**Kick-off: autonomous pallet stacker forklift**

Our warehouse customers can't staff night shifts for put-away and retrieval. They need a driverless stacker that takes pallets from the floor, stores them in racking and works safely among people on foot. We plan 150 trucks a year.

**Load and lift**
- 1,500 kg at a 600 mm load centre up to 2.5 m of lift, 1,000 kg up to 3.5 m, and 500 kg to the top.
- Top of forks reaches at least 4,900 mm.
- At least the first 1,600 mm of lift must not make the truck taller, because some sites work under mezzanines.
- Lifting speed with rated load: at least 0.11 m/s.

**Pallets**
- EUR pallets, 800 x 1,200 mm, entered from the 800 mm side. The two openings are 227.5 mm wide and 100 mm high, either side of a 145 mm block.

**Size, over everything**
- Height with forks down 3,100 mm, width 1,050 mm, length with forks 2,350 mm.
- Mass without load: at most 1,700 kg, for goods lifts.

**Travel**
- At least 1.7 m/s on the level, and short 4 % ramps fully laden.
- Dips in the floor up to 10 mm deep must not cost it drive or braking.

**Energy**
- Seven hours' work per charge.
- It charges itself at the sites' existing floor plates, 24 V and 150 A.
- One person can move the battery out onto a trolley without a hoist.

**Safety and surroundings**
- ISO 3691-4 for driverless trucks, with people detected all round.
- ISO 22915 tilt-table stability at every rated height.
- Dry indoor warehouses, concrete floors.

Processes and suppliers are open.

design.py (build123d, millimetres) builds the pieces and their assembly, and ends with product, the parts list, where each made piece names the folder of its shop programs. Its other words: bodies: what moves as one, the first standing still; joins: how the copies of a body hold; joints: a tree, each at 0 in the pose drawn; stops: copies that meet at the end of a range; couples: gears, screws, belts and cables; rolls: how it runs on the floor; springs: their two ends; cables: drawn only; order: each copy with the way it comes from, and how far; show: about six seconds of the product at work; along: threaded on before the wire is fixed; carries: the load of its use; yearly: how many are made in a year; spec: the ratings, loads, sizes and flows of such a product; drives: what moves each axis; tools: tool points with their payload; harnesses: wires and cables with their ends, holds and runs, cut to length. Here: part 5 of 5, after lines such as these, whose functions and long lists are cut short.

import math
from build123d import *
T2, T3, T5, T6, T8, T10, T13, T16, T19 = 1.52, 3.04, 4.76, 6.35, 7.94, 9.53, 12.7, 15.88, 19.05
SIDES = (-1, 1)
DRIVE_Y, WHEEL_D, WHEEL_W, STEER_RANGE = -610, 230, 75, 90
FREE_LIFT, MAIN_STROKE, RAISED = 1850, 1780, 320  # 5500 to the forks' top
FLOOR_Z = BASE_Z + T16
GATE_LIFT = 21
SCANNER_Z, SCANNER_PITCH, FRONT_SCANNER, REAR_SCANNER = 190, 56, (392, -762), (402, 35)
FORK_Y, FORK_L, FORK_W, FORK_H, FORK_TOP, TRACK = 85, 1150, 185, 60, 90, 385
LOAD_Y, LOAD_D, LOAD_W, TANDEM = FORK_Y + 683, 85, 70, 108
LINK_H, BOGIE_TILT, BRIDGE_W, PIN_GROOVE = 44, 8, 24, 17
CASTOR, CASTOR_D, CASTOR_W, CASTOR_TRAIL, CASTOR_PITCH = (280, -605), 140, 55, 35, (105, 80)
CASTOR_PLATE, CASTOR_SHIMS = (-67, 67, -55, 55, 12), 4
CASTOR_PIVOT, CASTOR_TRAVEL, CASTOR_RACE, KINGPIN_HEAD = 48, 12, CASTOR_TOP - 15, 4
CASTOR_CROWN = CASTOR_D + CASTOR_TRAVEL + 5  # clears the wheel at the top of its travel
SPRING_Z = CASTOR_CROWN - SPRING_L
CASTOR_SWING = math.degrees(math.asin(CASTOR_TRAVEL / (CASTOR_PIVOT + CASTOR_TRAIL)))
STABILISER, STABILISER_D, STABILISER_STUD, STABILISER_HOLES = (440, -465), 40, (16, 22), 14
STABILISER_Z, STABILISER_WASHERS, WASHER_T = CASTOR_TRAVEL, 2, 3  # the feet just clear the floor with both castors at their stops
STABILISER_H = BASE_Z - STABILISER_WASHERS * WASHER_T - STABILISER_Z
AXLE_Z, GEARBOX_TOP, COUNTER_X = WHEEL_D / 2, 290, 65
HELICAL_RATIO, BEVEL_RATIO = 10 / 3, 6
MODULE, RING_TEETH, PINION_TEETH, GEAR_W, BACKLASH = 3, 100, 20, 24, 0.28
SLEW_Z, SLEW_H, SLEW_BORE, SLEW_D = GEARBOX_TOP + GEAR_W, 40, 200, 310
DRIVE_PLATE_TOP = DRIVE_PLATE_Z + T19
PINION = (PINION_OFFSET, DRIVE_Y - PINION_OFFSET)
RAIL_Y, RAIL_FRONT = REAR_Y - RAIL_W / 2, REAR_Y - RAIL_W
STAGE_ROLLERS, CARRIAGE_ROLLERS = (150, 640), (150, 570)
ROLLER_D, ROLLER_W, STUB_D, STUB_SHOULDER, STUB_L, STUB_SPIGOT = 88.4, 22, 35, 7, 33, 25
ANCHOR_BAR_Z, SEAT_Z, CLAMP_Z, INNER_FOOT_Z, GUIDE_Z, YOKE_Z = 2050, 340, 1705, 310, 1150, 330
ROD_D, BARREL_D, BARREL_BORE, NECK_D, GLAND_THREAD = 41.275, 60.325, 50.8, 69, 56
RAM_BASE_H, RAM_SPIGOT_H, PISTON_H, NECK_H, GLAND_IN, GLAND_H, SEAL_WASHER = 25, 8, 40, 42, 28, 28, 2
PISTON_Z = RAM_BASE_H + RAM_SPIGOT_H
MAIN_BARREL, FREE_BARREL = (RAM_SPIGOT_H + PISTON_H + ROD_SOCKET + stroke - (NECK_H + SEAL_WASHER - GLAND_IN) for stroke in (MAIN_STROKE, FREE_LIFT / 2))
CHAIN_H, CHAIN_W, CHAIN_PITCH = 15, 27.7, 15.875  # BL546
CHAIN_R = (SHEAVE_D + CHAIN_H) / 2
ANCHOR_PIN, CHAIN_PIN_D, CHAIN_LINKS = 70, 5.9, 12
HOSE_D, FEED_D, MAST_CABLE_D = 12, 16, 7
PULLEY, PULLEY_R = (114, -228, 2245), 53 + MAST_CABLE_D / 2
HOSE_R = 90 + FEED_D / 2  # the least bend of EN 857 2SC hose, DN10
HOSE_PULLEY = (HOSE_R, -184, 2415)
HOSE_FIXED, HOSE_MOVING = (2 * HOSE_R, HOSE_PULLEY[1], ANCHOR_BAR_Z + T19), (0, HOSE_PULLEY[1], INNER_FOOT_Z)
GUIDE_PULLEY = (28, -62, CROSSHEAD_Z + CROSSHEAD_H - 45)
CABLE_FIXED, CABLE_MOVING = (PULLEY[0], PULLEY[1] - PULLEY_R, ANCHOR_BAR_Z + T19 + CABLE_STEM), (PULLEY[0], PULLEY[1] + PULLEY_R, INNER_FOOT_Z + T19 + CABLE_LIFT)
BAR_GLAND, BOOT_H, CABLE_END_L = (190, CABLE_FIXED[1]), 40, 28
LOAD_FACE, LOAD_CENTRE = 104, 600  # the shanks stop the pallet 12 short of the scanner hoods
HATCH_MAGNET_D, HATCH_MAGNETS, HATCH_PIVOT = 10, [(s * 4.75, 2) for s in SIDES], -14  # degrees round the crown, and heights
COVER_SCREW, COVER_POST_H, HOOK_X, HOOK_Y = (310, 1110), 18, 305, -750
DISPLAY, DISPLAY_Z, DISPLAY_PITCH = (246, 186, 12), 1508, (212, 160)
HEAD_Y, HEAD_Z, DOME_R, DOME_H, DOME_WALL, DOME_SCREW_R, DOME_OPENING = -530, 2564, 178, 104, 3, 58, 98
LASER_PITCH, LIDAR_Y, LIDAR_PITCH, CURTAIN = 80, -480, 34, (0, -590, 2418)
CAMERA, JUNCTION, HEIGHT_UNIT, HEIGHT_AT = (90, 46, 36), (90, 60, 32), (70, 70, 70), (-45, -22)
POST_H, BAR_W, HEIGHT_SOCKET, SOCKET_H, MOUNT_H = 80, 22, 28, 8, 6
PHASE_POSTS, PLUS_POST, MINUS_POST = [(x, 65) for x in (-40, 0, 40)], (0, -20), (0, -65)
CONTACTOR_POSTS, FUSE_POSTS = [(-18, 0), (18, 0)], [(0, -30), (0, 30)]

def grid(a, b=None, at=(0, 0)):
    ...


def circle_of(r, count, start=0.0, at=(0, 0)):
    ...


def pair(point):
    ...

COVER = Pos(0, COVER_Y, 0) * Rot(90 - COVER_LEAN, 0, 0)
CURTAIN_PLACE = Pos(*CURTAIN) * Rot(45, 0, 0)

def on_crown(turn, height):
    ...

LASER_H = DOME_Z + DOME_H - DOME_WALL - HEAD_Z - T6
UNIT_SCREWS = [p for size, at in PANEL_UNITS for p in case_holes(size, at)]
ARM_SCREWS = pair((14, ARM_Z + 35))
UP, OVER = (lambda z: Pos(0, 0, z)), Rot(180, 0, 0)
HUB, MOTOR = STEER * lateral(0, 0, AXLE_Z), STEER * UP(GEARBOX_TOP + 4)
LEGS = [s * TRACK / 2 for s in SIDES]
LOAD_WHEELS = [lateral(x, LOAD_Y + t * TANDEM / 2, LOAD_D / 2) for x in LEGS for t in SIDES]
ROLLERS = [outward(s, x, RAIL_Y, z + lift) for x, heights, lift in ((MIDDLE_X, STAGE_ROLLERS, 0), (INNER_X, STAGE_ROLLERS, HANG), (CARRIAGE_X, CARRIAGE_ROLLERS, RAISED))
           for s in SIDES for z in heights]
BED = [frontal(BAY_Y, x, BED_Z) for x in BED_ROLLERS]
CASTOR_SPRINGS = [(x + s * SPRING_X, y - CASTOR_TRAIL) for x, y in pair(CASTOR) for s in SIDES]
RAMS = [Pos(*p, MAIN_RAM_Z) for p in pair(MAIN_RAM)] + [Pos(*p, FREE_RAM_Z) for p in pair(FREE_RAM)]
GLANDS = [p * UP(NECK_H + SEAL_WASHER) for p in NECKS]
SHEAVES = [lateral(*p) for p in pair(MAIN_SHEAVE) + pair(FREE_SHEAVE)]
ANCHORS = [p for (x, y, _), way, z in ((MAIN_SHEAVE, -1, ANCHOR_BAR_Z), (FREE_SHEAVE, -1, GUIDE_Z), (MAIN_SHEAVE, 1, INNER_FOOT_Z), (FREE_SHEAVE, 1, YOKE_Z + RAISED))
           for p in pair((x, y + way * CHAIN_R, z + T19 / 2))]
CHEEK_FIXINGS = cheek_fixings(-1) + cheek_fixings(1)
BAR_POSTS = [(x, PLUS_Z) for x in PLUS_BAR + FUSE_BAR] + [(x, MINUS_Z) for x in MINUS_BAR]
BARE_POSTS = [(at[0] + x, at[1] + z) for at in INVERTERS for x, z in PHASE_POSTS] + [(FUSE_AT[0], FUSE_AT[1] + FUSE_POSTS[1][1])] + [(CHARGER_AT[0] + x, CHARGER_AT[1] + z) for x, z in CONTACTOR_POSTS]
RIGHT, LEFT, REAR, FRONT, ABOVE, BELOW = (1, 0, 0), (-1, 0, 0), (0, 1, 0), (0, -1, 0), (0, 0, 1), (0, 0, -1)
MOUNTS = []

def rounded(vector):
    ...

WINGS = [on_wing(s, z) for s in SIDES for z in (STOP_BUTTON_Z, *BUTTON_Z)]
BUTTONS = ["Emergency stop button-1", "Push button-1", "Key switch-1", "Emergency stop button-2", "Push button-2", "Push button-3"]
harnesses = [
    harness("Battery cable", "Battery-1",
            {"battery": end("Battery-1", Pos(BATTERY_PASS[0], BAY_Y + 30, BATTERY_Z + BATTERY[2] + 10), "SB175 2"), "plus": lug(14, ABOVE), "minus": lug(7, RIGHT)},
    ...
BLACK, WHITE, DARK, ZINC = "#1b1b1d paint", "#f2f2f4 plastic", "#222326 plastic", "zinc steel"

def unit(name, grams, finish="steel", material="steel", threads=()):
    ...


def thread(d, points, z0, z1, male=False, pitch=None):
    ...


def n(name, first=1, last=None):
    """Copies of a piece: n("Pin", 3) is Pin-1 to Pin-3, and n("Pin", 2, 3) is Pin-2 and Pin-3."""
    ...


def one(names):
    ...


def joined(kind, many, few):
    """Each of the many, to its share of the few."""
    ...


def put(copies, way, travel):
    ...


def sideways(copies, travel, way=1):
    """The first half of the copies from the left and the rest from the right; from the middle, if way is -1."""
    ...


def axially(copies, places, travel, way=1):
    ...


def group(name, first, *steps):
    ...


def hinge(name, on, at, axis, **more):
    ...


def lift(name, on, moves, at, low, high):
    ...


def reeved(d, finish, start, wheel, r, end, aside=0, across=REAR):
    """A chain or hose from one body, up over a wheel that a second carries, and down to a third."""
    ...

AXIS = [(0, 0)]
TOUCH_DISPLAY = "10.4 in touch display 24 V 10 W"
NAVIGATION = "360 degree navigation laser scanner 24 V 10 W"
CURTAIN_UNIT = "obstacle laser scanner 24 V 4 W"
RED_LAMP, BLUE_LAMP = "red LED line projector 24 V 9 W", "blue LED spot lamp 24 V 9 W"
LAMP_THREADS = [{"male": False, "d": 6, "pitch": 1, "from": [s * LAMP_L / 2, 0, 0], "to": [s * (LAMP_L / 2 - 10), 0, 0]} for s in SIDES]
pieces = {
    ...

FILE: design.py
    **dict.fromkeys(("Console sleeve", "Cover sleeve"), unit("spacer sleeve 6.2 x 8 x 4", 0.6, ZINC)),
    "Breather": unit("sintered bronze breather M5", 2, "brass", "brass", thread(5, AXIS, 0, -4, True)),
    "Piston seal": unit("polyurethane piston seal 1 5/8 x 2 in, 400 bar", 6, "#2a58b0 plastic", "TPU"),
    "Rod wiper": unit("polyurethane rod wiper 1 5/8 in", 3, "#2a58b0 plastic", "TPU"),
    "Wear ring": unit("split piston wear ring 50.8 x 45.8 x 9.5", 5, DARK, "acetal (POM)"),
    "Fork photocell": unit("photocell sensor M12 x 1, 24 V", 30, "nickel", "brass", thread(12, AXIS, 0, -25, True, 1)),
    "Pallet camera": unit("3D pallet camera 24 V 8 W", 400, DARK, "aluminium"),
    "Carriage junction box": unit("Ethernet I/O module, four M12 ports, 24 V", 300, DARK, "aluminium"),
    "Height encoder": unit("absolute draw-wire encoder 6 m, CANopen Safety, PL d", 700, "aluminium", "aluminium"),
    "Hatch magnet": unit("neodymium ring magnet 10 x 4.2 x 3, 12 N", 1.5, "nickel"),
    "Cover post": unit("hexagon spacer M6 x 18, male and female", 19, ZINC, threads=thread(6, AXIS, 0, -8, True) + thread(6, AXIS, COVER_POST_H, COVER_POST_H - 12)),
    "Cover screw": unit("flanged button head screw ISO 7380-2 M6 x 12, white, with a nylon patch", 4, "#f2f2f4 paint", threads=thread(6, AXIS, 0, -12, True)),
    "Cheek insert": unit("heat-set threaded insert M4 x 5", 0.3, "brass", "brass", thread(4, AXIS, 5, 0)),
    "Antenna": unit("WLAN puck antenna", 120, DARK, "ABS", thread(16, AXIS, 0, -16, True)),
    "Status LED": unit("green and amber LED module 24 V 3 W", 15, "clear", "PC"),
    "Display": unit(TOUCH_DISPLAY, 1300, DARK, "aluminium", thread(4, grid(*DISPLAY_PITCH), 0, 9)),
    "Display glass": unit(TOUCH_DISPLAY, 120, "#22303f plastic", "glass"),
    "Emergency stop button": unit("emergency stop button 22 mm, two NC contacts", 60, "#d42020 plastic", "PA6", thread(22, AXIS, 0, -32, True, 1)),
    "Push button": unit("push button 22 mm 24 V", 35, "#b8bcc2 plastic", "PA6", thread(22, AXIS, 0, -32, True, 1)),
    "Key switch": unit("key switch 22 mm 24 V 6 A", 60, "#b8bcc2 plastic", "PA6", thread(22, AXIS, 0, -32, True, 1)),
    "Button nut": unit("panel nut M22 x 1", 3, DARK, "PA6", thread(22, AXIS, 0, 5, pitch=1)),
    "Navigation laser": unit(NAVIGATION, 700, DARK, "aluminium", thread(5, grid(LASER_PITCH), 0, 12) + thread(4, circle_of(DOME_SCREW_R, 4, 45), LASER_H, LASER_H - 10)),
    "Navigation laser window": unit(NAVIGATION, 150, "#8e1420 plastic", "PC"),
    "Curtain scanner": unit(CURTAIN_UNIT, 550, "#e8d014 paint", "aluminium", thread(5, grid(SCANNER_PITCH), 0, 10)),
    "Curtain scanner window": unit(CURTAIN_UNIT, 120, "#101012 plastic", "PC"),
    "Obstacle camera": unit("3D obstacle camera 24 V 6 W", 300, "#303034 plastic", "aluminium", thread(4, grid(LIDAR_PITCH), 0, 9)),
    "Line projector": unit(RED_LAMP, 400, BLACK, "aluminium", LAMP_THREADS),
    "Red lens": unit(RED_LAMP, 30, "#ff2a35 plastic", "PC"),
    "Blue spot lamp": unit(BLUE_LAMP, 400, BLACK, "aluminium", LAMP_THREADS),
    "Blue lens": unit(BLUE_LAMP, 30, "#6f86ff plastic", "PC"),
    "Inverter": unit("AC motor controller 24 V 250 A, CANopen, safe torque off, proportional valve output", 2200, "#33363b plastic", "aluminium", thread(8, PHASE_POSTS + [PLUS_POST, MINUS_POST], POST_H, POST_H - 18)),
    "Main contactor": unit("main contactor 24 V 250 A with mirror contact and coil economiser", 700, DARK, "PA6", thread(8, CONTACTOR_POSTS, POST_H, POST_H - 18)),
    "Charge contactor": unit("contactor 24 V 250 A", 700, DARK, "PA6", thread(8, CONTACTOR_POSTS, POST_H, POST_H - 18)),
    "Main fuse": unit("fuse holder with 175 A fuse", 250, DARK, "PA6", thread(8, FUSE_POSTS, POST_H, POST_H - 18)),
    "Steering fuse": unit("bolt-on fuse block with 25 A fuse", 40, DARK, "PA6"),
    "Converter fuse": unit("bolt-on fuse block with 15 A and 3 A fuses", 40, DARK, "PA6"),
    "Steering controller": unit("steering motor controller 24 V 40 A, CANopen, safe torque off", 700, "#33363b plastic", "aluminium"),
    "DC-DC converter": unit("isolated DC/DC converter 24 V to 24 V 300 W", 500, "aluminium", "aluminium"),
    "Vehicle computer": unit("vehicle computer with Ethernet switch and WLAN radio 24 V 25 W", 1800, "aluminium", "aluminium"),
    "Safety controller": unit("safety controller PL d 24 V 10 W", 1200, "#e8d014 plastic", "PC"),
    "Horn": unit("horn 24 V 8 W", 250, DARK, "ABS"),
    "Board spacer": unit("hexagon spacer M3 x 10, male and female", 2, "brass", "brass", thread(3, AXIS, 0, -5, True) + thread(3, AXIS, 10, 3)),
    "Tie mount": unit("bonded cable tie mount 20 x 20", 1.3, DARK, "PA6"),

    **{f"{name} grommet": unit(size, grams, "black rubber", "rubber EPDM") for name, size, grams in (
        ("Battery", "grommet 56 x 14", 10), ("Bulkhead", "grommet 30 x 8", 4), ("Plate", "grommet 30 x 19", 6), ("Loom", "grommet strip for 8 mm plate, 1470 long", 55),
        ("Mast", "grommet strip for 8 mm plate, 270 long", 10), ("Hose", "grommet strip for 8 mm plate, 280 long", 10), ("Console", "grommet strip for 13 mm plate, 450 long", 22))},
    "Cable gland": unit("cable gland M16 x 1.5", 10, DARK, "PA6", thread(16, AXIS, 0, -6, True, 1.5)),
    "Motor cable gland": unit("cable gland M32 x 1.5", 30, DARK, "PA6", thread(32, AXIS, 0, -6, True, 1.5)),
}
pieces["Stabiliser ear"]["threads"] = thread(STABILISER_STUD[0], [STABILISER], 0, T16)
pieces["Stabiliser foot"]["threads"] = thread(STABILISER_STUD[0], AXIS, STABILISER_H + 4, STABILISER_H + STABILISER_STUD[1], True)
pieces["Cylinder neck"]["threads"] = thread(GLAND_THREAD, AXIS, NECK_H, 0, pitch=2)
pieces["Cylinder gland"]["threads"] = thread(GLAND_THREAD, AXIS, -4, -GLAND_IN, True, 2)


def roller_set(first, last):
    return [c for name in ("Roller stub", "Stub circlip", "Thrust pad", "Pad screw", "Mast roller inner ring") for c in n(name, first, last)]


def anchor_set(first, last):
    return n("Chain anchor", first, last) + n("Anchor nut", first, last) + n("Anchor nut", first + 8, last + 8)


def pin_set(k):
    return [f"Sheave pin-{k}", f"Pin circlip-{k}"] + n("Sheave bearing inner ring", 2 * k - 1, 2 * k) + n("Sheave shim", 3 * k - 2, 3 * k)


def mounts_on(*hosts):
    return [f"Tie mount-{k}" for k, (host, _) in enumerate(MOUNTS, 1) if host.startswith(hosts)]


def rod_set(k):
    return [RODS[k - 1], f"Guide piston-{k}", f"Piston seal-{k}", f"Wear ring-{k}", f"Piston washer-{k}", f"Piston screw-{k}", f"Rod screw-{k}"]


SIDE_PLATES, BUMPERS = one("Left side plate, Right side plate"), one("Left bumper, Right bumper")
OUTER_RAILS, MIDDLE_RAILS, INNER_RAILS = n("Outer rail", 2), n("Stage rail", 2), n("Stage rail", 3, 4)
BARRELS, RODS = n("Main cylinder barrel", 2) + n("Free-lift cylinder barrel", 2), n("Main cylinder rod", 2) + n("Free-lift cylinder rod", 2)
STAGES, SHANKS = ("middle mast", "inner mast", "carriage"), ("Outer shank", "Inner shank")
SHEAVE_BODIES = ("middle mast", "middle mast", "free-lift ram 1", "free-lift ram 2")

bodies = {
    "chassis": ["Base plate-1"],
    "steering": one("Gearbox housing, Output lip seal, Traction motor stator, Brake body, Traction encoder, Ring gear, Slewing bearing inner ring") + n("Output bearing", 2)
    + n("Countershaft bearing", 2) + n("Rotor bearing", 2) + n("Motor screw", 4) + n("Brake screw", 3) + n("Encoder screw", 2) + n("Ring gear screw", 6),
    "traction": one("Gearbox output shaft, Drive wheel") + n("Wheel screw", 5),
    "countershaft": one("Gearbox countershaft"),
    "traction rotor": one("Traction motor rotor, Gearbox input pinion, Brake disc"),
    "steering pinion": one("Steering gearmotor shaft, Steering pinion, Pinion washer, Pinion screw"),
    **{f"castor swivel {k}": [f"Castor fork-{k}"] + n("Castor spring", 2 * k - 1, 2 * k) for k in (1, 2)},
    **{f"castor arm {k}": [f"Castor arm-{k}"] for k in (1, 2)},
    **{f"castor wheel {k}": [f"Castor wheel-{k}"] for k in (1, 2)},
    **{f"bogie {k}": [c for name in ("Bogie link", "Bogie bush", "Wheel axle") for c in n(name, 2 * k - 1, 2 * k)]
       + n("Wheel spacer", 4 * k - 3, 4 * k) + n("Wheel bearing inner ring", 4 * k - 3, 4 * k) for k in (1, 2)},
    **{f"load wheel {k}": [f"Load wheel-{k}"] + n("Wheel bearing outer ring", 2 * k - 1, 2 * k) for k in range(1, 5)},
    "middle mast": MIDDLE_RAILS + one("Mast crown, Crown web, Pulley hanger, Hose pulley hanger, Foot tie") + n("Sheave hanger", 4) + n("Stop screw", 3, 4) + n("Foot tie screw", 4)
    + n("Roller stub", 13, 14) + n("Stub circlip", 13, 14) + roller_set(1, 4) + pin_set(1) + pin_set(2) + rod_set(1) + rod_set(2),
    "inner mast": INNER_RAILS + one("Inner foot, Foot web, Ram guide, Guide web, Hose tee, Mast cable end-2, Mast cable spring, Mast cable nut-2, Cable gland-3, Cable gland-5, Energy chain") + n("Energy chain screw", 2)
    + n("Inner tie", 2) + n("Stop screw", 5, 6) + roller_set(5, 8) + anchor_set(3, 6) + BARRELS[2:]
    + [c for name in "Leaf chain end, Cylinder base, Base circlip, Burst valve, Cylinder neck, Bonded washer, Cylinder gland, Breather, Rod wiper".split(", ") for c in n(name, 3, 4)],
    "carriage": one("Carriage plate, Carriage yoke, Pallet camera, Carriage junction box, Cable gland-4") + n("Energy chain screw", 3, 4) + n("Carriage screw", 4) + n("Backrest screw", 4) + roller_set(9, 12) + anchor_set(7, 8)
    + [c for name in "Carriage cheek, Outer shank, Inner shank, Fork, Fork nose, Photocell lug, Fork photocell".split(", ") for c in n(name, 2)]
    + mounts_on("Carriage", "Fork"),
    **{f"free-lift ram {k}": rod_set(k + 2) + pin_set(k + 2) + [f"Crosshead block-{k}"] + n("Crosshead cheek", 2 * k - 1, 2 * k)
       + one("Guide pulley stub, Guide pulley circlip") * (k == 2) for k in (1, 2)},
    **{f"sheave {k}": [f"Chain sheave-{k}"] + n("Sheave bearing outer ring", 2 * k - 1, 2 * k) for k in range(1, 5)},
    **{f"mast roller {k}": [f"Mast roller outer ring-{k}"] for k in range(1, 13)},
    "hose pulley": one("Hose pulley"),
    "cable pulley": one("Cable pulley"),
    "guide pulley": one("Guide pulley"),
    **{f"bed roller {k}": [f"Bed roller-{k}"] for k in range(1, 7)},
}

joins = [
    # MIG fillet welds: chassis
    *joined("weld", SIDE_PLATES + one("Rear bulkhead, Front bulkhead") + n("Support leg", 2) + n("Bumper strut", 2), one("Base plate")),
    *[[side, c, "weld"] for side in SIDE_PLATES for c in one("Rear bulkhead, Front bulkhead, Drive plate")],
    *joined("weld", one("Battery floor") + n("Shelf bearer", 2) + n("Support leg", 2), one("Rear bulkhead")),
    *joined("weld", one("Battery floor, Drive plate") + n("Shelf bearer", 2) + n("Castor shelf", 2), one("Front bulkhead")),
    *joined("weld", n("Castor shelf", 2), SIDE_PLATES), *joined("weld", n("Scanner shelf", 2), SIDE_PLATES),
    *joined("weld", n("Shelf web", 2), n("Castor shelf", 2)), *joined("weld", n("Shelf web", 2) + n("Steering stop", 2), one("Drive plate")),
    *joined("weld", n("Hood pillar", 4), n("Scanner shelf", 2)), *joined("weld", n("Hood lid", 2), one("Left scanner hood, Right scanner hood")),
    *joined("weld", n("Leg cheek", 4), n("Support leg", 2)), *joined("weld", n("Leg cheek", 4), n("Leg nose", 2)), *joined("weld", n("Leg cheek", 4), n("Leg bridge", 2)),
    *joined("weld", n("Bumper top", 2), BUMPERS), *joined("weld", n("Bumper strut", 2), one("Bumper middle")), *joined("weld", n("Bumper strut", 2), n("Castor shelf", 2)),
    *joined("weld", n("Bumper stop", 2), n("Bumper strut", 2)), *joined("weld", n("Bumper nut", 4), SIDE_PLATES), *joined("weld", n("Tank hook", 2), one("Drive plate")),
    *[j for pads in (n("Leg pad", 2), n("Leg pad", 3, 4)) for others in (n("Support leg", 2), SIDE_PLATES, one("Rear bulkhead")) for j in joined("weld", pads, others)],
    *joined("weld", n("Leg pad", 2), one("Base plate")), *joined("weld", n("Leg pad", 3, 4), n("Leg pad", 2)),
    *joined("weld", n("Stabiliser ear", 2), SIDE_PLATES),
    *joined("weld", n("Bed rail", 2), one("Battery floor")), *joined("weld", n("Guide strip", 4), one("Front bulkhead, Rear bulkhead")),
    # outer, middle and inner mast
    *[j for name, count in (("Mast boss", 4), ("Ram seat", 2), ("Seat gusset", 2), ("Ram collar", 2), ("Collar strap", 2)) for j in joined("weld", n(name, count), OUTER_RAILS)],
    *[[tie, rail_copy, "weld"] for tie in one("Outer tie, Anchor tie") for rail_copy in OUTER_RAILS],
    *joined("weld", n("Ram seat", 2), one("Lower tie")), *joined("weld", n("Ram seat", 2), n("Seat gusset", 2)), *joined("weld", n("Ram collar", 2), n("Collar strap", 2)),
    ["Anchor bar-1", "Anchor tie-1", "weld"], *joined("weld", n("Head lug", 2), one("Outer tie")),
    *joined("weld", MIDDLE_RAILS + n("Sheave hanger", 4) + one("Crown web, Pulley hanger, Hose pulley hanger"), one("Mast crown")),
    *[[tie, rail_copy, "weld"] for tie in n("Inner tie", 2) + one("Inner foot, Foot web, Ram guide, Guide web") for rail_copy in INNER_RAILS],
    ["Foot web-1", "Inner foot-1", "weld"], ["Guide web-1", "Ram guide-1", "weld"],
    *joined("weld", n("Roller stub", 12), n("Stage rail", 4) + n("Carriage cheek", 2)), *joined("weld", n("Roller stub", 13, 14), one("Pulley hanger, Hose pulley hanger")),
    # cylinders, carriage, head and console
    *joined("weld", n("Cylinder base", 4), BARRELS), *joined("weld", n("Cylinder neck", 4), BARRELS), *joined("weld", n("Crosshead cheek", 4), n("Crosshead block", 2)),
    ["Guide pulley stub-1", "Crosshead cheek-3", "weld"],
    *[j for name in ("Carriage cheek", "Fork", *SHANKS) for j in joined("weld", n(name, 2), one("Carriage plate"))],
    *joined("weld", n("Carriage cheek", 2) + n("Inner shank", 2) + one("Carriage plate"), one("Carriage yoke")),
    *[j for name in (*SHANKS, "Fork nose", "Photocell lug") for j in joined("weld", n(name, 2), n("Fork", 2))],
    *joined("weld", one("Head post, Curtain bracket"), one("Head plate")), ["Head shelf-1", "Head post-1", "weld"], ["Console foot-1", "Console shell-1", "weld"],
    # press fits and clips
    *[[axle, link, "press"] for k in (1, 3) for axle in n("Wheel axle", k, k + 1) for link in n("Bogie link", k, k + 1)],
    *joined("press", n("Bogie bush", 4), n("Bogie link", 4)),
    *joined("press", n("Wheel bearing inner ring", 8), n("Wheel axle", 4)), *joined("press", n("Wheel bearing outer ring", 8), n("Load wheel", 4)),
    *joined("press", n("Sheave bearing outer ring", 8), n("Chain sheave", 4)), *joined("press", n("Slewing dowel", 2), one("Drive plate")),
    *joined("press", one("Gearbox input pinion, Brake disc"), one("Traction motor rotor")),  # both are keyed: the pinion is held by a nut, and the disc floats
    *joined("press", n("Cheek insert", 12), one("Left cheek cover, Right cheek cover")),  # their knurls are melted in
    *joined("snap", n("Wear ring", 4), n("Guide piston", 4)),
    *joined("snap", n("Stub circlip", 14), n("Roller stub", 14)), *joined("snap", n("Pin circlip", 4), n("Sheave pin", 4)), *joined("snap", n("Base circlip", 4), n("Cylinder base", 4)),
    ["Guide pulley circlip-1", "Guide pulley stub-1", "snap"],
    # covers: methacrylate adhesive, and the hatch's magnets
    *joined("glue", n("Cover hook", 2) + one("Hatch frame"), one("Front cover")), *joined("glue", n("Hatch magnet", 2) + one("Hatch grille"), one("Hatch frame")),
    *joined("magnet", n("Hatch magnet", 2), one("Hatch")), *joined("glue", n("Gate buffer", 4), n("Battery gate", 2)),
    *[[axle, bed_rail, "rests"] for axle in n("Bed roller axle", 6) for bed_rail in n("Bed rail", 2)],
    *[j for name in ("Left fin shell", "Right fin shell", "Status LED") for j in joined("glue", n(name, 2), n("Status light guide", 2))],
    *joined("rests", n("Battery gate", 2), one("Battery floor")),  # their slots lie over the tips of the gate screws
    ["Antenna lid-1", "Deck cover-1", "glue"], *joined("glue", n("Tie mount", len(MOUNTS)), [host for host, _ in MOUNTS]),
]

joints = [
    hinge("steering", "chassis", (0, DRIVE_Y, SLEW_Z + SLEW_H / 2), ABOVE, range=[-STEER_RANGE, STEER_RANGE]),  # the lug meets its stops 4 degrees further
    hinge("traction", "steering", HUB.position, RIGHT),
    lift("main lift", "chassis", "middle mast", (0, RAIL_Y, STAGE_ROLLERS[1]), 0, MAIN_STROKE),
    lift("inner stage", "middle mast", "inner mast", (0, RAIL_Y, STAGE_ROLLERS[1]), 0, MAIN_STROKE),
    *[lift(name, "inner mast", f"free-lift ram {k}", GLANDS[k + 1].position, -RAISED / 2, (FREE_LIFT - RAISED) / 2) for k, name in ((1, "free lift"), (2, "second free-lift ram"))],
    lift("carriage", "inner mast", "carriage", (0, RAIL_Y, CARRIAGE_ROLLERS[1]), -RAISED, FREE_LIFT - RAISED),
    hinge("countershaft", "steering", (COUNTER_X, DRIVE_Y, 225), ABOVE),
    hinge("traction rotor", "steering", MOTOR.position, ABOVE),
    hinge("steering pinion", "chassis", (*PINION, DRIVE_PLATE_TOP), ABOVE),
    *[hinge(f"castor swivel {k}", "chassis", (*p, CASTOR_RACE - 4), ABOVE) for k, p in enumerate(pair(CASTOR), 1)],
    *[hinge(f"castor arm {k}", f"castor swivel {k}", (x, y + CASTOR_PIVOT, CASTOR_D / 2), LEFT, range=[0, CASTOR_SWING]) for k, (x, y) in enumerate(pair(CASTOR), 1)],
    *[hinge(f"castor wheel {k}", f"castor arm {k}", (x, y - CASTOR_TRAIL, CASTOR_D / 2), RIGHT) for k, (x, y) in enumerate(pair(CASTOR), 1)],
    *[hinge(f"bogie {k}", "chassis", (x, LOAD_Y, LOAD_D / 2), RIGHT, range=[-BOGIE_TILT, BOGIE_TILT]) for k, x in enumerate(LEGS, 1)],
    *[hinge(f"load wheel {k}", f"bogie {(k + 1) // 2}", p.position, RIGHT) for k, p in enumerate(LOAD_WHEELS, 1)],
    *[hinge(f"sheave {k}", SHEAVE_BODIES[k - 1], p.position, RIGHT) for k, p in enumerate(SHEAVES, 1)],
    *[hinge(f"mast roller {k + 1}", STAGES[k // 4], (p * UP(STUB_SHOULDER + ROLLER_W / 2)).position, RIGHT) for k, p in enumerate(ROLLERS)],
    hinge("hose pulley", "middle mast", HOSE_PULLEY, REAR),
    hinge("cable pulley", "middle mast", PULLEY, RIGHT),
    hinge("guide pulley", "free-lift ram 2", GUIDE_PULLEY, RIGHT),
    *[hinge(f"bed roller {k}", "chassis", p.position, REAR) for k, p in enumerate(BED, 1)],
]

couples = [
    {"follows": "steering pinion", "drive": "steering", "ratio": -RING_TEETH / PINION_TEETH, "between": ["Steering pinion-1", "Ring gear-1"]},
    {"follows": "countershaft", "drive": "traction", "ratio": -BEVEL_RATIO, "between": ["Gearbox countershaft-1", "Gearbox output shaft-1"], "unit": True},
    {"follows": "traction rotor", "drive": "countershaft", "ratio": -HELICAL_RATIO, "between": ["Gearbox input pinion-1", "Gearbox countershaft-1"], "unit": True},
    {"follows": "inner stage", "drive": "main lift", "ratio": 1, "cable": True},
    {"follows": "carriage", "drive": "free lift", "ratio": 2, "cable": True},
    {"follows": "second free-lift ram", "drive": "carriage", "ratio": 0.5, "cable": True},
]

CHAIN_END_H = ANCHOR_PIN + CHAIN_LINKS * CHAIN_PITCH
cables = [
    # the running lengths of the four leaf chains, each as two strands
    *[reeved(CHAIN_W / 2, "blackened steel", (fixed, ANCHORS[k][2] + CHAIN_END_H), (SHEAVE_BODIES[k], tuple(SHEAVES[k].position)), CHAIN_R, (moving, ANCHORS[k + 4][2] + ANCHOR_PIN + 8), s * CHAIN_W / 4)
      for k, (fixed, moving) in enumerate(2 * [("chassis", "inner mast")] + 2 * [("inner mast", "carriage")]) for s in SIDES],
    reeved(FEED_D, "black rubber", ("chassis", HOSE_FIXED[2] + 16), ("middle mast", HOSE_PULLEY), HOSE_R, ("inner mast", HOSE_MOVING[2] + 30), across=RIGHT),
    reeved(MAST_CABLE_D, "black rubber", ("chassis", CABLE_FIXED[2] + BOOT_H), ("middle mast", PULLEY), PULLEY_R, ("inner mast", CABLE_MOVING[2] + BOOT_H)),
    {"d": 1, "finish": "steel", "through": [[body, [HEIGHT_AT[0], HEIGHT_AT[1] + 18, z], [0, 0, 1]] for body, z in (("chassis", FLOOR_Z + HEIGHT_UNIT[2] + 8), ("carriage", YOKE_Z + RAISED))]},
]


def fit_rollers(first, last):
    rings = [f"Mast roller {ring} ring-{k}" for k in range(first, last + 1) for ring in ("inner", "outer")]
    return [*sideways(rings, 40), *sideways(n("Stub circlip", first, last), 15), *sideways(n("Pad screw", first, last), 45, -1), *sideways(n("Thrust pad", first, last), 20)]


def fit_bearings(name, k):
    return [put([f"{name} bearing inner ring-{j}", f"{name} bearing outer ring-{j}"], way, 40) for j, way in ((2 * k - 1, LEFT), (2 * k, RIGHT))]


def build_bogie(k):
    wheels = [group(f"load wheel {j}", [f"Load wheel-{j}"], *fit_bearings("Wheel", j), put([f"Wheel axle-{j}"], RIGHT, 110), *sideways(n("Wheel spacer", 2 * j - 1, 2 * j), 30))
              for j in (2 * k - 1, 2 * k)]
    return [*wheels, group(f"bogie {k}", [f"Bogie link-{2 * k - 1}"], *[put([f"@load wheel {j}"], RIGHT, 30) for j in (2 * k - 1, 2 * k)], put([f"Bogie link-{2 * k}"], RIGHT, 30),
                           *sideways(n("Bogie bush", 2 * k - 1, 2 * k), 20)),
            put([f"@bogie {k}"], BELOW, 120), put([f"Bogie pin-{k}"], (LEFT, RIGHT)[k - 1], 140), put(n("Bogie set screw", 2 * k - 1, 2 * k), BELOW, 20)]


def build_cylinder(k):
    return [group(f"gland {k}", [f"Cylinder gland-{k}"], put([f"Rod wiper-{k}"], ABOVE, 30), put([f"Bonded washer-{k}"], BELOW, 40)),
            group(f"rod {k}", [RODS[k - 1]], put([f"Guide piston-{k}"], BELOW, 20), put([f"Piston washer-{k}"], BELOW, 30), put([f"Piston screw-{k}"], BELOW, 70),
                  put([f"Wear ring-{k}"], BELOW, 40), put([f"Piston seal-{k}"], BELOW, 30)),
            group(f"cylinder {k}", [BARRELS[k - 1]], put([f"Cylinder base-{k}"], BELOW, 30), put([f"Cylinder neck-{k}"], ABOVE, 30),
                  put([f"@rod {k}"], ABOVE, MAIN_BARREL + 60), put([f"@gland {k}"], ABOVE, 400), put([f"Breather-{k}"], FRONT, 15))]


def build_sheave(k, way):
    inside = (RIGHT, LEFT)[(k + 1) % 2]
    first, second = fit_bearings("Sheave", k)
    return [group(f"sheave {k}", [f"Chain sheave-{k}"], first, put([f"Sheave shim-{3 * k}"], RIGHT, 30), second),
            put([f"@sheave {k}"], way, 160), put(n("Sheave shim", 3 * k - 2, 3 * k - 1), way, 100),
            put([f"Sheave pin-{k}"], inside, 62), put([f"Pin circlip-{k}"], -Vector(inside), 6)]


def fit_anchors(first, last):
    steps = []
    for k in range(first, last + 1):
        steps += [group(f"anchor {k}", [f"Chain anchor-{k}"] + [f"Leaf chain end-{k}"] * (k < 5), put([f"Anchor nut-{k}"], BELOW, 80)),
                  put([f"@anchor {k}"], ABOVE, 60), put([f"Anchor nut-{k + 8}"], BELOW, 45)]
    return steps


def fit_mounts(*hosts):
    return [put([f"Tie mount-{k}"], Plane(place).z_dir, 10) for k, (host, place) in enumerate(MOUNTS, 1) if host.startswith(hosts)]


def built_aside(steps):
    """The steps, with each group ahead of the one that takes it in."""
    ordered = []
    for step in steps:
        if "group" in step:
            inner = built_aside(step["steps"])
            ordered += [s for s in inner if "group" in s] + [{**step, "steps": [s for s in inner if "group" not in s]}]
        else:
            ordered.append(step)
    return ordered


COVER_OUT = Plane(COVER).z_dir
order = built_aside([
    # the chassis is welded; each weldment is coated before anything is fitted to it
    {"put": ["Base plate-1"]}, put("Rear bulkhead", ABOVE, 50), put(n("Support leg", 2), ABOVE, 60), put(n("Leg cheek", 4), REAR, 30), put(n("Leg nose", 2), REAR, 30), put(n("Leg bridge", 2), ABOVE, 30),
    group("bed", "Battery floor", put(n("Bed rail", 2), BELOW, 30)), put(["@bed"], FRONT, 30), put("Front bulkhead", FRONT, 30), put(n("Guide strip", 2), REAR, 20), put(n("Guide strip", 3, 4), FRONT, 20),
    *sideways(SIDE_PLATES, 150), put(n("Leg pad", 2), REAR, 300), put(n("Leg pad", 3, 4), REAR, 300),
    *sideways(n("Stabiliser ear", 2), 20),
    put(n("Castor shelf", 2), BELOW, 100), put(n("Bumper strut", 2), FRONT, 100),
    *sideways(n("Bumper stop", 2), 20), put("Bumper middle", FRONT, 30),
    *[{"put": n("Bumper nut", k, k + 1), "path": [[-s * 140, 0, 0], [0, -450, 0]]} for k, s in zip((1, 3), SIDES)], put(n("Shelf web", 2), ABOVE, 30),
    put("Drive plate", ABOVE, 1000), put(n("Steering stop", 2), ABOVE, 140), put(n("Scanner shelf", 2), REAR, 60), put(n("Hood pillar", 4), ABOVE, 30), put(n("Shelf bearer", 2), ABOVE, 30),
    put(n("Tank hook", 2), ABOVE, 30),
    # fittings, wheels, drive and steering
    put(n("Gate screw", 8)[::2], FRONT, 20), put(n("Gate screw", 8)[1::2], REAR, 20), put(n("Plate grommet", 2), ABOVE, 30),
    put(one("Loom grommet") + n("Hose grommet", 2), FRONT, 20), put(one("Bulkhead grommet") + n("Mast grommet", 2) + n("Hose grommet", 3, 4), REAR, 20),
    *fit_mounts("Base", "Front", "Rear", "Left", "Right", "Scanner"), *build_bogie(1), *build_bogie(2),
    *[put([c], BELOW, 200) for c in reversed(n("Castor shim", 2 * CASTOR_SHIMS))],
    *[put([f"Castor {part}-{k}" for part in ("plate", "fork", "arm", "wheel")] + n("Castor spring", 2 * k - 1, 2 * k), BELOW, 200) for k in (1, 2)], put(n("Castor screw", 8), ABOVE, 35),
    *[put([c], BELOW, 20) for c in n("Stabiliser washer", 2 * STABILISER_WASHERS)], put(n("Stabiliser foot", 2), BELOW, 40),
    put("Earthing strap", BELOW, 20), put("Strap screw", BELOW, 20),
    group("drive", one("Gearbox housing, Gearbox output shaft, Gearbox countershaft, Gearbox input pinion, Output lip seal") + n("Output bearing", 2) + n("Countershaft bearing", 2),
          put("Drive wheel", LEFT, 170), put(n("Wheel screw", 5), LEFT, 40),
          put("Ring gear", ABOVE, 40), put("Slewing bearing inner ring, Slewing bearing outer ring", ABOVE, 40), put(n("Ring gear screw", 6), ABOVE, 90),
          put(one("Traction motor stator, Traction motor rotor") + n("Rotor bearing", 2), ABOVE, 120), put(n("Motor screw", 4), ABOVE, 30),
          put("Brake body, Brake disc", ABOVE, 80), put(n("Brake screw", 3), ABOVE, 70), put("Traction encoder", ABOVE, 30), put(n("Encoder screw", 2), ABOVE, 20)),
    # the slewing ring is set by a gauge from the gearmotor's bore and screwed tight; its dowel holes are then drilled and reamed through the plate's
    put(["@drive"], BELOW, 680), put(n("Slewing screw", 8), ABOVE, 50), put(n("Slewing dowel", 2), ABOVE, 40),
    put("Steering gearmotor, Steering gearmotor shaft", ABOVE, 100), put(n("Gearmotor screw", 4), ABOVE, 35),
    put("Steering pinion", BELOW, 300), put("Pinion washer", BELOW, 20), put("Pinion screw", BELOW, 30),
    put("Height encoder", ABOVE, 30), put(n("Height encoder screw", 2), ABOVE, 20),
    put("Charging collector", ABOVE, 200), put(n("Collector screw", 2) + n("Collector terminal screw", 2), ABOVE, 200),
    # the mast is built on its own line, and bolted in
    *[step for k in range(1, 5) for step in build_cylinder(k)],
    group("carriage", "Carriage plate",
          *[step for k in (1, 2) for step in (group(f"fork {k}", [f"Fork-{k}"], put([f"Outer shank-{k}", f"Inner shank-{k}"], BELOW, 320),
                                                    put([f"Photocell lug-{k}"], BELOW, 40), put([f"Fork nose-{k}"], BELOW, 60)), put([f"@fork {k}"], BELOW, 700))],
          put(n("Carriage cheek", 2), FRONT, 60), put("Carriage yoke", FRONT, 170), *sideways(n("Roller stub", 9, 12), 20),
          *fit_rollers(9, 12), *fit_anchors(7, 8), put(n("Fork photocell", 2), FRONT, 40), put("Pallet camera, Carriage junction box", FRONT, 30),
          put(n("Carriage screw", 4), FRONT, 20), *sideways(n("Backrest screw", 4), 20), put("Cable gland-4", ABOVE, 20), *fit_mounts("Carriage", "Fork")),
    group("inner mast", "Inner foot", put("Foot web", ABOVE, 30), put(INNER_RAILS, REAR, 100), put("Guide web", FRONT, 30), put("Ram guide", FRONT, 100), put(n("Inner tie", 2), FRONT, 30),
          *sideways(n("Roller stub", 5, 8), 20), *fit_rollers(5, 8), *fit_anchors(3, 6), put("Hose tee", BELOW, 40), put("Cable gland-3, Cable gland-5", ABOVE, 40),
          put("Mast cable end-2", ABOVE, 80), put("Mast cable spring", BELOW, 60), put("Mast cable nut-2", BELOW, 20),
          *[step for k in (1, 2) for step in (put([f"@cylinder {k + 2}"], ABOVE, 2300),
                                              group(f"crosshead {k}", [f"Crosshead block-{k}"], *sideways(n("Crosshead cheek", 2 * k - 1, 2 * k), 20), *[put("Guide pulley stub", LEFT, 20)] * (k == 2)),
                                              put([f"@crosshead {k}"], ABOVE, 30))],
          put(n("Base circlip", 3, 4), BELOW, 15), put(n("Burst valve", 3, 4), BELOW, 20), put(n("Rod screw", 3, 4), ABOVE, 220), *build_sheave(3, ABOVE), *build_sheave(4, ABOVE),
          put("Guide pulley", LEFT, 60), put("Guide pulley circlip", LEFT, 15),
          put(["@carriage"], BELOW, 1000), put(n("Stop screw", 5, 6), REAR, 50),
          {"put": one("Energy chain"), "in_place": "threaded"},  # passed over its pulley, link by link
          put(n("Energy chain screw", 4), ABOVE, 20)),
    group("middle mast", "Mast crown", put(n("Sheave hanger", 4) + one("Pulley hanger, Hose pulley hanger"), BELOW, 30), put("Crown web", FRONT, 30), put(MIDDLE_RAILS, BELOW, 30),
          *sideways(n("Roller stub", 4), 20), put("Roller stub-13", LEFT, 20), put("Roller stub-14", REAR, 20), *fit_rollers(1, 4), *build_sheave(1, BELOW), *build_sheave(2, BELOW),
          put("Cable pulley", LEFT, 40), put("Stub circlip-13", LEFT, 20), put("Hose pulley", REAR, 40), put("Stub circlip-14", REAR, 20),
          put(["@inner mast"], BELOW, 2500), put("Foot tie", BELOW, 30), put(n("Foot tie screw", 4), BELOW, 35)),
    group("mast", "Anchor tie", put("Anchor bar", ABOVE, 50), put(OUTER_RAILS, REAR, 130), *sideways(n("Tie screw", 2), 35), put("Outer tie", ABOVE, 80), put(n("Head lug", 2), FRONT, 30),
          put(n("Ram seat", 2) + n("Ram collar", 2), FRONT, 30), put(n("Seat gusset", 2), FRONT, 110), put("Lower tie", FRONT, 30),
          *sideways(n("Collar strap", 2), 20), *sideways(n("Mast boss", 4), 20), *fit_mounts("Outer", "Anchor"),
          *fit_anchors(1, 2), put("Bulkhead union, Cable gland, Mast cable end", ABOVE, 40), put("Mast cable nut", BELOW, 20), put(["@cylinder 1"], ABOVE, 2250), put(["@cylinder 2"], ABOVE, 2250),
          put(n("Base circlip", 2), BELOW, 15), put(n("Burst valve", 2), BELOW, 20),
          put(["@middle mast"], ABOVE, 2500), put(n("Rod screw", 2), ABOVE, 50), put(n("Stop screw", 4), REAR, 50)),
    put(["@mast"], ABOVE, 1400), put(n("Mast shim", 4)[::2], REAR, 120), put(n("Mast shim", 4)[1::2], ABOVE, 80), *sideways(n("Mast screw", 4), 45),
    # hydraulics and electrics
    put("Electronics panel", FRONT, 30), put(n("Panel screw", 6), FRONT, 20), put("Battery grommet", FRONT, 25), *fit_mounts("Electronics"),
    put(n("Inverter", 2) + one("Main contactor, Charge contactor, Main fuse, Steering controller, DC-DC converter, Vehicle computer, Safety controller, Horn, Cable arm"), FRONT, 40),
    *[put([c], FRONT, 100) for c in n("Unit screw", len(UNIT_SCREWS + ARM_SCREWS))], *[put(f"{bar} bus bar", FRONT, 150) for bar in ("Plus", "Minus", "Fuse")],
    put("Steering fuse, Converter fuse", FRONT, 150), *[put([c], FRONT, 150) for c in n("Terminal screw", len(BAR_POSTS + BARE_POSTS))],
    {"put": ["Hydraulic power unit-1"], "path": [[8, -16, 0], [0, 0, 15], [22, 0, 0], [0, -400, 0]]}, {"put": n("Power unit screw", 2), "path": [[0, 0, 35], [0, -300, 0]]},
    put("Lowering solenoid, Holding solenoid, Pressure transducer", FRONT, 60), *fit_mounts("Hydraulic"),
    put(n("Board spacer", 6), FRONT, 15), put("Distribution board", FRONT, 20), put(n("Board screw", 6), FRONT, 15), put("Cable gland-2, Motor cable gland", ABOVE, 20),
    *[step for k in range(4) for step in ({"put": [f"Safety scanner-{k + 1}"], "path": [[0, 0, -8], [SIDES[k % 2] * 150, 0, 0]]}, put(n("Scanner screw", 4 * k + 1, 4 * k + 4), ABOVE, 25))],
    # head and lamps
    group("head", "Head plate", put("Head post", BELOW, 30), put("Curtain bracket", BELOW, 30), put("Head shelf", BELOW, 30), *fit_mounts("Head"),
          put("Navigation laser, Navigation laser window", ABOVE, 30), put(n("Laser screw", 4), BELOW, 20),
          put("Curtain scanner, Curtain scanner window", LEFT, 150), put(n("Curtain screw", 4), -Plane(CURTAIN_PLACE).z_dir, 20),
          put("Obstacle camera", LEFT, 100), put(n("Obstacle camera screw", 4), BELOW, 20), put(n("Lamp bracket", 3, 4), FRONT, 60), put(n("Bracket screw", 5, 8), BELOW, 15),
          put("Line projector-3, Red lens-3", FRONT, 70), put("Blue spot lamp, Blue lens", FRONT, 70), *sideways(n("Lamp screw", 5, 6), 15, -1), *sideways(n("Lamp screw", 7, 8), 15, -1)),
    put(["@head"], FRONT, 120), put(n("Post shim", 2), BELOW, 170), *sideways(n("Post screw", 8), 25),
    put("Lamp bracket-5", BELOW, 30), put(n("Bracket screw", 9, 10), BELOW, 15), put("Blue spot lamp-2, Blue lens-2", BELOW, 60), *sideways(n("Lamp screw", 9, 10), 15),
    *sideways(n("Lamp plate", 2), 20), *sideways(n("Lamp plate screw", 4), 20),
    *sideways(n("Lamp bracket", 2), 30), *sideways(n("Bracket screw", 4), 15), put("Line projector, Red lens", LEFT, 60), put("Line projector-2, Red lens-2", RIGHT, 60),
    put(n("Lamp screw", 2, 3), REAR, 15), put("Lamp screw, Lamp screw-4", FRONT, 15),
    # deck and console
    group("shelf", "Top shelf", put("Antenna", ABOVE, 30), put("Antenna nut", BELOW, 20), *fit_mounts("Top shelf")), put(["@shelf"], ABOVE, 260), put(n("Shelf screw", 4), BELOW, 330),
    group("deck", "Deck cover", put("Antenna lid", ABOVE, 20)), put(["@deck"], ABOVE, 200), put(n("Console sleeve", 4), ABOVE, 30),
    *[step for k in (1, 2) for step in (group(f"fin {k}", [f"Status light guide-{k}"], *sideways([f"Left fin shell-{k}", f"Right fin shell-{k}"], 20), put([f"Status LED-{k}"], BELOW, 40)),
                                        put([f"@fin {k}"], ABOVE, 30))], put(n("Fin screw", 4), BELOW, 330),
    group("console", "Console shell", put("Console foot", REAR, 200), *fit_mounts("Console"), put("Display, Display glass", FRONT, 50), put(n("Display screw", 4), REAR, 20),
          *axially(BUTTONS, WINGS, 45), *axially(n("Button nut", 6), WINGS, 32, -1)),
    put(["@console"], ABOVE, 30), put(n("Console screw", 2), ABOVE, 25), put("Console grommet", ABOVE, 25), put("Console back", ABOVE, 290), {"put": n("Console screw", 3, 4), "path": [[0, 0, 320], [0, -600, 0]]},
    # battery, and the covers
    *[put([f"Bed roller axle-{k}", f"Bed roller-{k}"], ABOVE, 50) for k in range(1, 7)], put(n("Battery keeper", 2), FRONT, 30), put(n("Keeper screw", 4), FRONT, 20),
    put("Battery", LEFT, 820),
    *[step for k, s in enumerate(SIDES, 1) for step in (group(f"gate {k}", [f"Battery gate-{k}"], put(n("Gate buffer", 2 * k - 1, 2 * k), (-s, 0, 0), 80)),
                                                        {"put": [f"@gate {k}"], "path": [[0, 0, GATE_LIFT], [s * 80, 0, 0]]})],
    *[step for k, side in enumerate(("Left", "Right")) for step in (
        group(f"{side} hood", f"{side} scanner hood", put([f"Hood lid-{k + 1}"], ABOVE, 20)), put([f"@{side} hood"], ABOVE, 180),
        group(f"{side} cheek", f"{side} cheek cover", *axially(n("Cheek insert", 6 * k + 1, 6 * k + 6), CHEEK_FIXINGS[6 * k:], 10)), put([f"@{side} cheek"], (LEFT, RIGHT)[k], 70))],
    put(n("Hood screw", 4), ABOVE, 20), *axially(n("Cheek screw", 12), CHEEK_FIXINGS, 15),
    group("left bumper", "Left bumper", put("Bumper top", ABOVE, 20)), group("right bumper", "Right bumper", put("Bumper top-2", ABOVE, 20)),
    *sideways(["@left bumper", "@right bumper"], 250), *sideways(n("Bumper screw", 4), 25),
    put("Head dome", ABOVE, 200), put(n("Dome screw", 4), ABOVE, 15), put(n("Cover post", 2), COVER_OUT, 15),
    group("cover", "Front cover", put(n("Cover hook", 2) + one("Hatch frame"), -COVER_OUT, 50),
          *axially(n("Hatch magnet", 2), [COVER * on_crown(*p) for p in HATCH_MAGNETS], 10, -1), put("Hatch grille", -COVER_OUT, 30)),
    {"put": ["@cover"], "turn": {"at": [0, HOOK_Y - 25, DRIVE_PLATE_TOP], "axis": RIGHT, "angle": 3}, "path": [[0, 0, 16], [0, -200, 0]]},
    put(n("Cover sleeve", 2), COVER_OUT, 15), put(n("Cover screw", 2), COVER_OUT, 20), put("Hatch", COVER_OUT, 20),
])

product = {
    "name": "Autonomous pallet stacker forklift robot",
    "yearly": 150,
    "pieces": pieces,
    "bodies": bodies,
    "joins": joins,
    "joints": joints,
    "couples": couples,
    "stops": [
        {"joint": "main lift", "at": 0, "between": ["Guide piston-1", "Cylinder base-1"]},
        {"joint": "main lift", "at": MAIN_STROKE, "between": ["Guide piston-1", "Cylinder gland-1"]},
        {"joint": "free lift", "at": -RAISED / 2, "between": ["Guide piston-3", "Cylinder base-3"]},
        {"joint": "free lift", "at": (FREE_LIFT - RAISED) / 2, "between": ["Guide piston-3", "Cylinder gland-3"]},
        *[{"joint": f"bogie {k}", "at": s * BOGIE_TILT, "between": [f"Bogie link-{2 * k}", f"Leg bridge-{k}"]} for k in (1, 2) for s in SIDES],
        *[{"joint": f"castor arm {k}", "at": at, "between": [f"Castor arm-{k}", f"Castor fork-{k}"]} for k in (1, 2) for at in (0, CASTOR_SWING)],
    ],
    "springs": [{"copy": f"Castor spring-{k + 1}", "from": [f"castor arm {k // 2 + 1}", [*p, SPRING_Z]], "to": [f"castor swivel {k // 2 + 1}", [*p, CASTOR_CROWN]]} for k, p in enumerate(CASTOR_SPRINGS)],
    # two rams of 50.8 bore give 48.6 kN at the pump's 120 bar, and 56.7 kN at the relief valve's 140; the chains halve that at the carriage.
    # Laden, the free lift asks 79 bar and 3 in its hose, the main lift 92, so they rise in that order; all four rams take 11 l.
    # Each lift names the left ram for its pair, and its brake is the power unit's check and holding valves
    "drives": [
        {"joint": "traction", "by": ["Traction motor stator-1", "Traction motor rotor-1"], "rated": 120, "peak": 300, "speed": 990, "brake": True},
        {"joint": "steering", "by": ["Steering gearmotor-1", "Steering gearmotor shaft-1"], "rated": 200, "peak": 400, "speed": 60},
        {"joint": "main lift", "by": ["Cylinder base-1", "Guide piston-1"], "rated": 48600, "peak": 56700, "speed": 65, "brake": True},
        {"joint": "free lift", "by": ["Cylinder base-3", "Guide piston-3"], "rated": 48600, "peak": 56700, "speed": 65, "brake": True},
    ],
    # 1500 kg holds to 2.5 m of lift, 1000 kg to 3.5 m and 500 kg to the top; the safety controller enforces this by the pressure transducer and the height encoder
    "tools": [{"on": "Fork-1", "at": [0, LOAD_FACE + LOAD_CENTRE, FORK_TOP + RAISED], "payload_kg": 1500}],
    "carries": [{"on": n("Fork", 2), "newtons": 14700}],
    "rolls": {"along": [0, 1, 0], "driven_by": "traction",
              "wheels": [["traction", "Drive wheel-1"], *[[f"castor wheel {k}", f"Castor wheel-{k}"] for k in (1, 2)], *[[f"load wheel {k}", f"Load wheel-{k}"] for k in range(1, 5)]]},
    "cables": cables,
    "harnesses": harnesses,
    "order": order,
    "show": [{"light": True, "seconds": 0.3}, {"move": {"free lift": -RAISED / 2}, "seconds": 0.7}, {"move": {"traction": -500}, "seconds": 1.2},
             {"move": {"free lift": (FREE_LIFT - RAISED) / 2}, "seconds": 1.5}, {"move": {"main lift": MAIN_STROKE}, "seconds": 1.5}, {"move": {"main lift": 0}, "seconds": 1.2},
             {"move": {"free lift": 0}, "seconds": 1}, {"move": {"traction": 0}, "seconds": 1.2}, {"move": {"steering": 60}, "seconds": 0.7}, {"move": {"steering": 0}, "seconds": 0.7}],
    "spec": {"grams": 1400000, "volts": 24, "watts": 1000, "run_hours": 7, "size": [None, 2105, 2745],
             # from the burst valve of each pair's left ram to the room under its piston
             "flows": [{"of": "hydraulic oil", "bar": 120, "bore": 6, "in": rounded((p * UP(-40)).position), "out": rounded((p * UP(PISTON_Z + 2)).position)} for p in RAMS[::2]]},
}
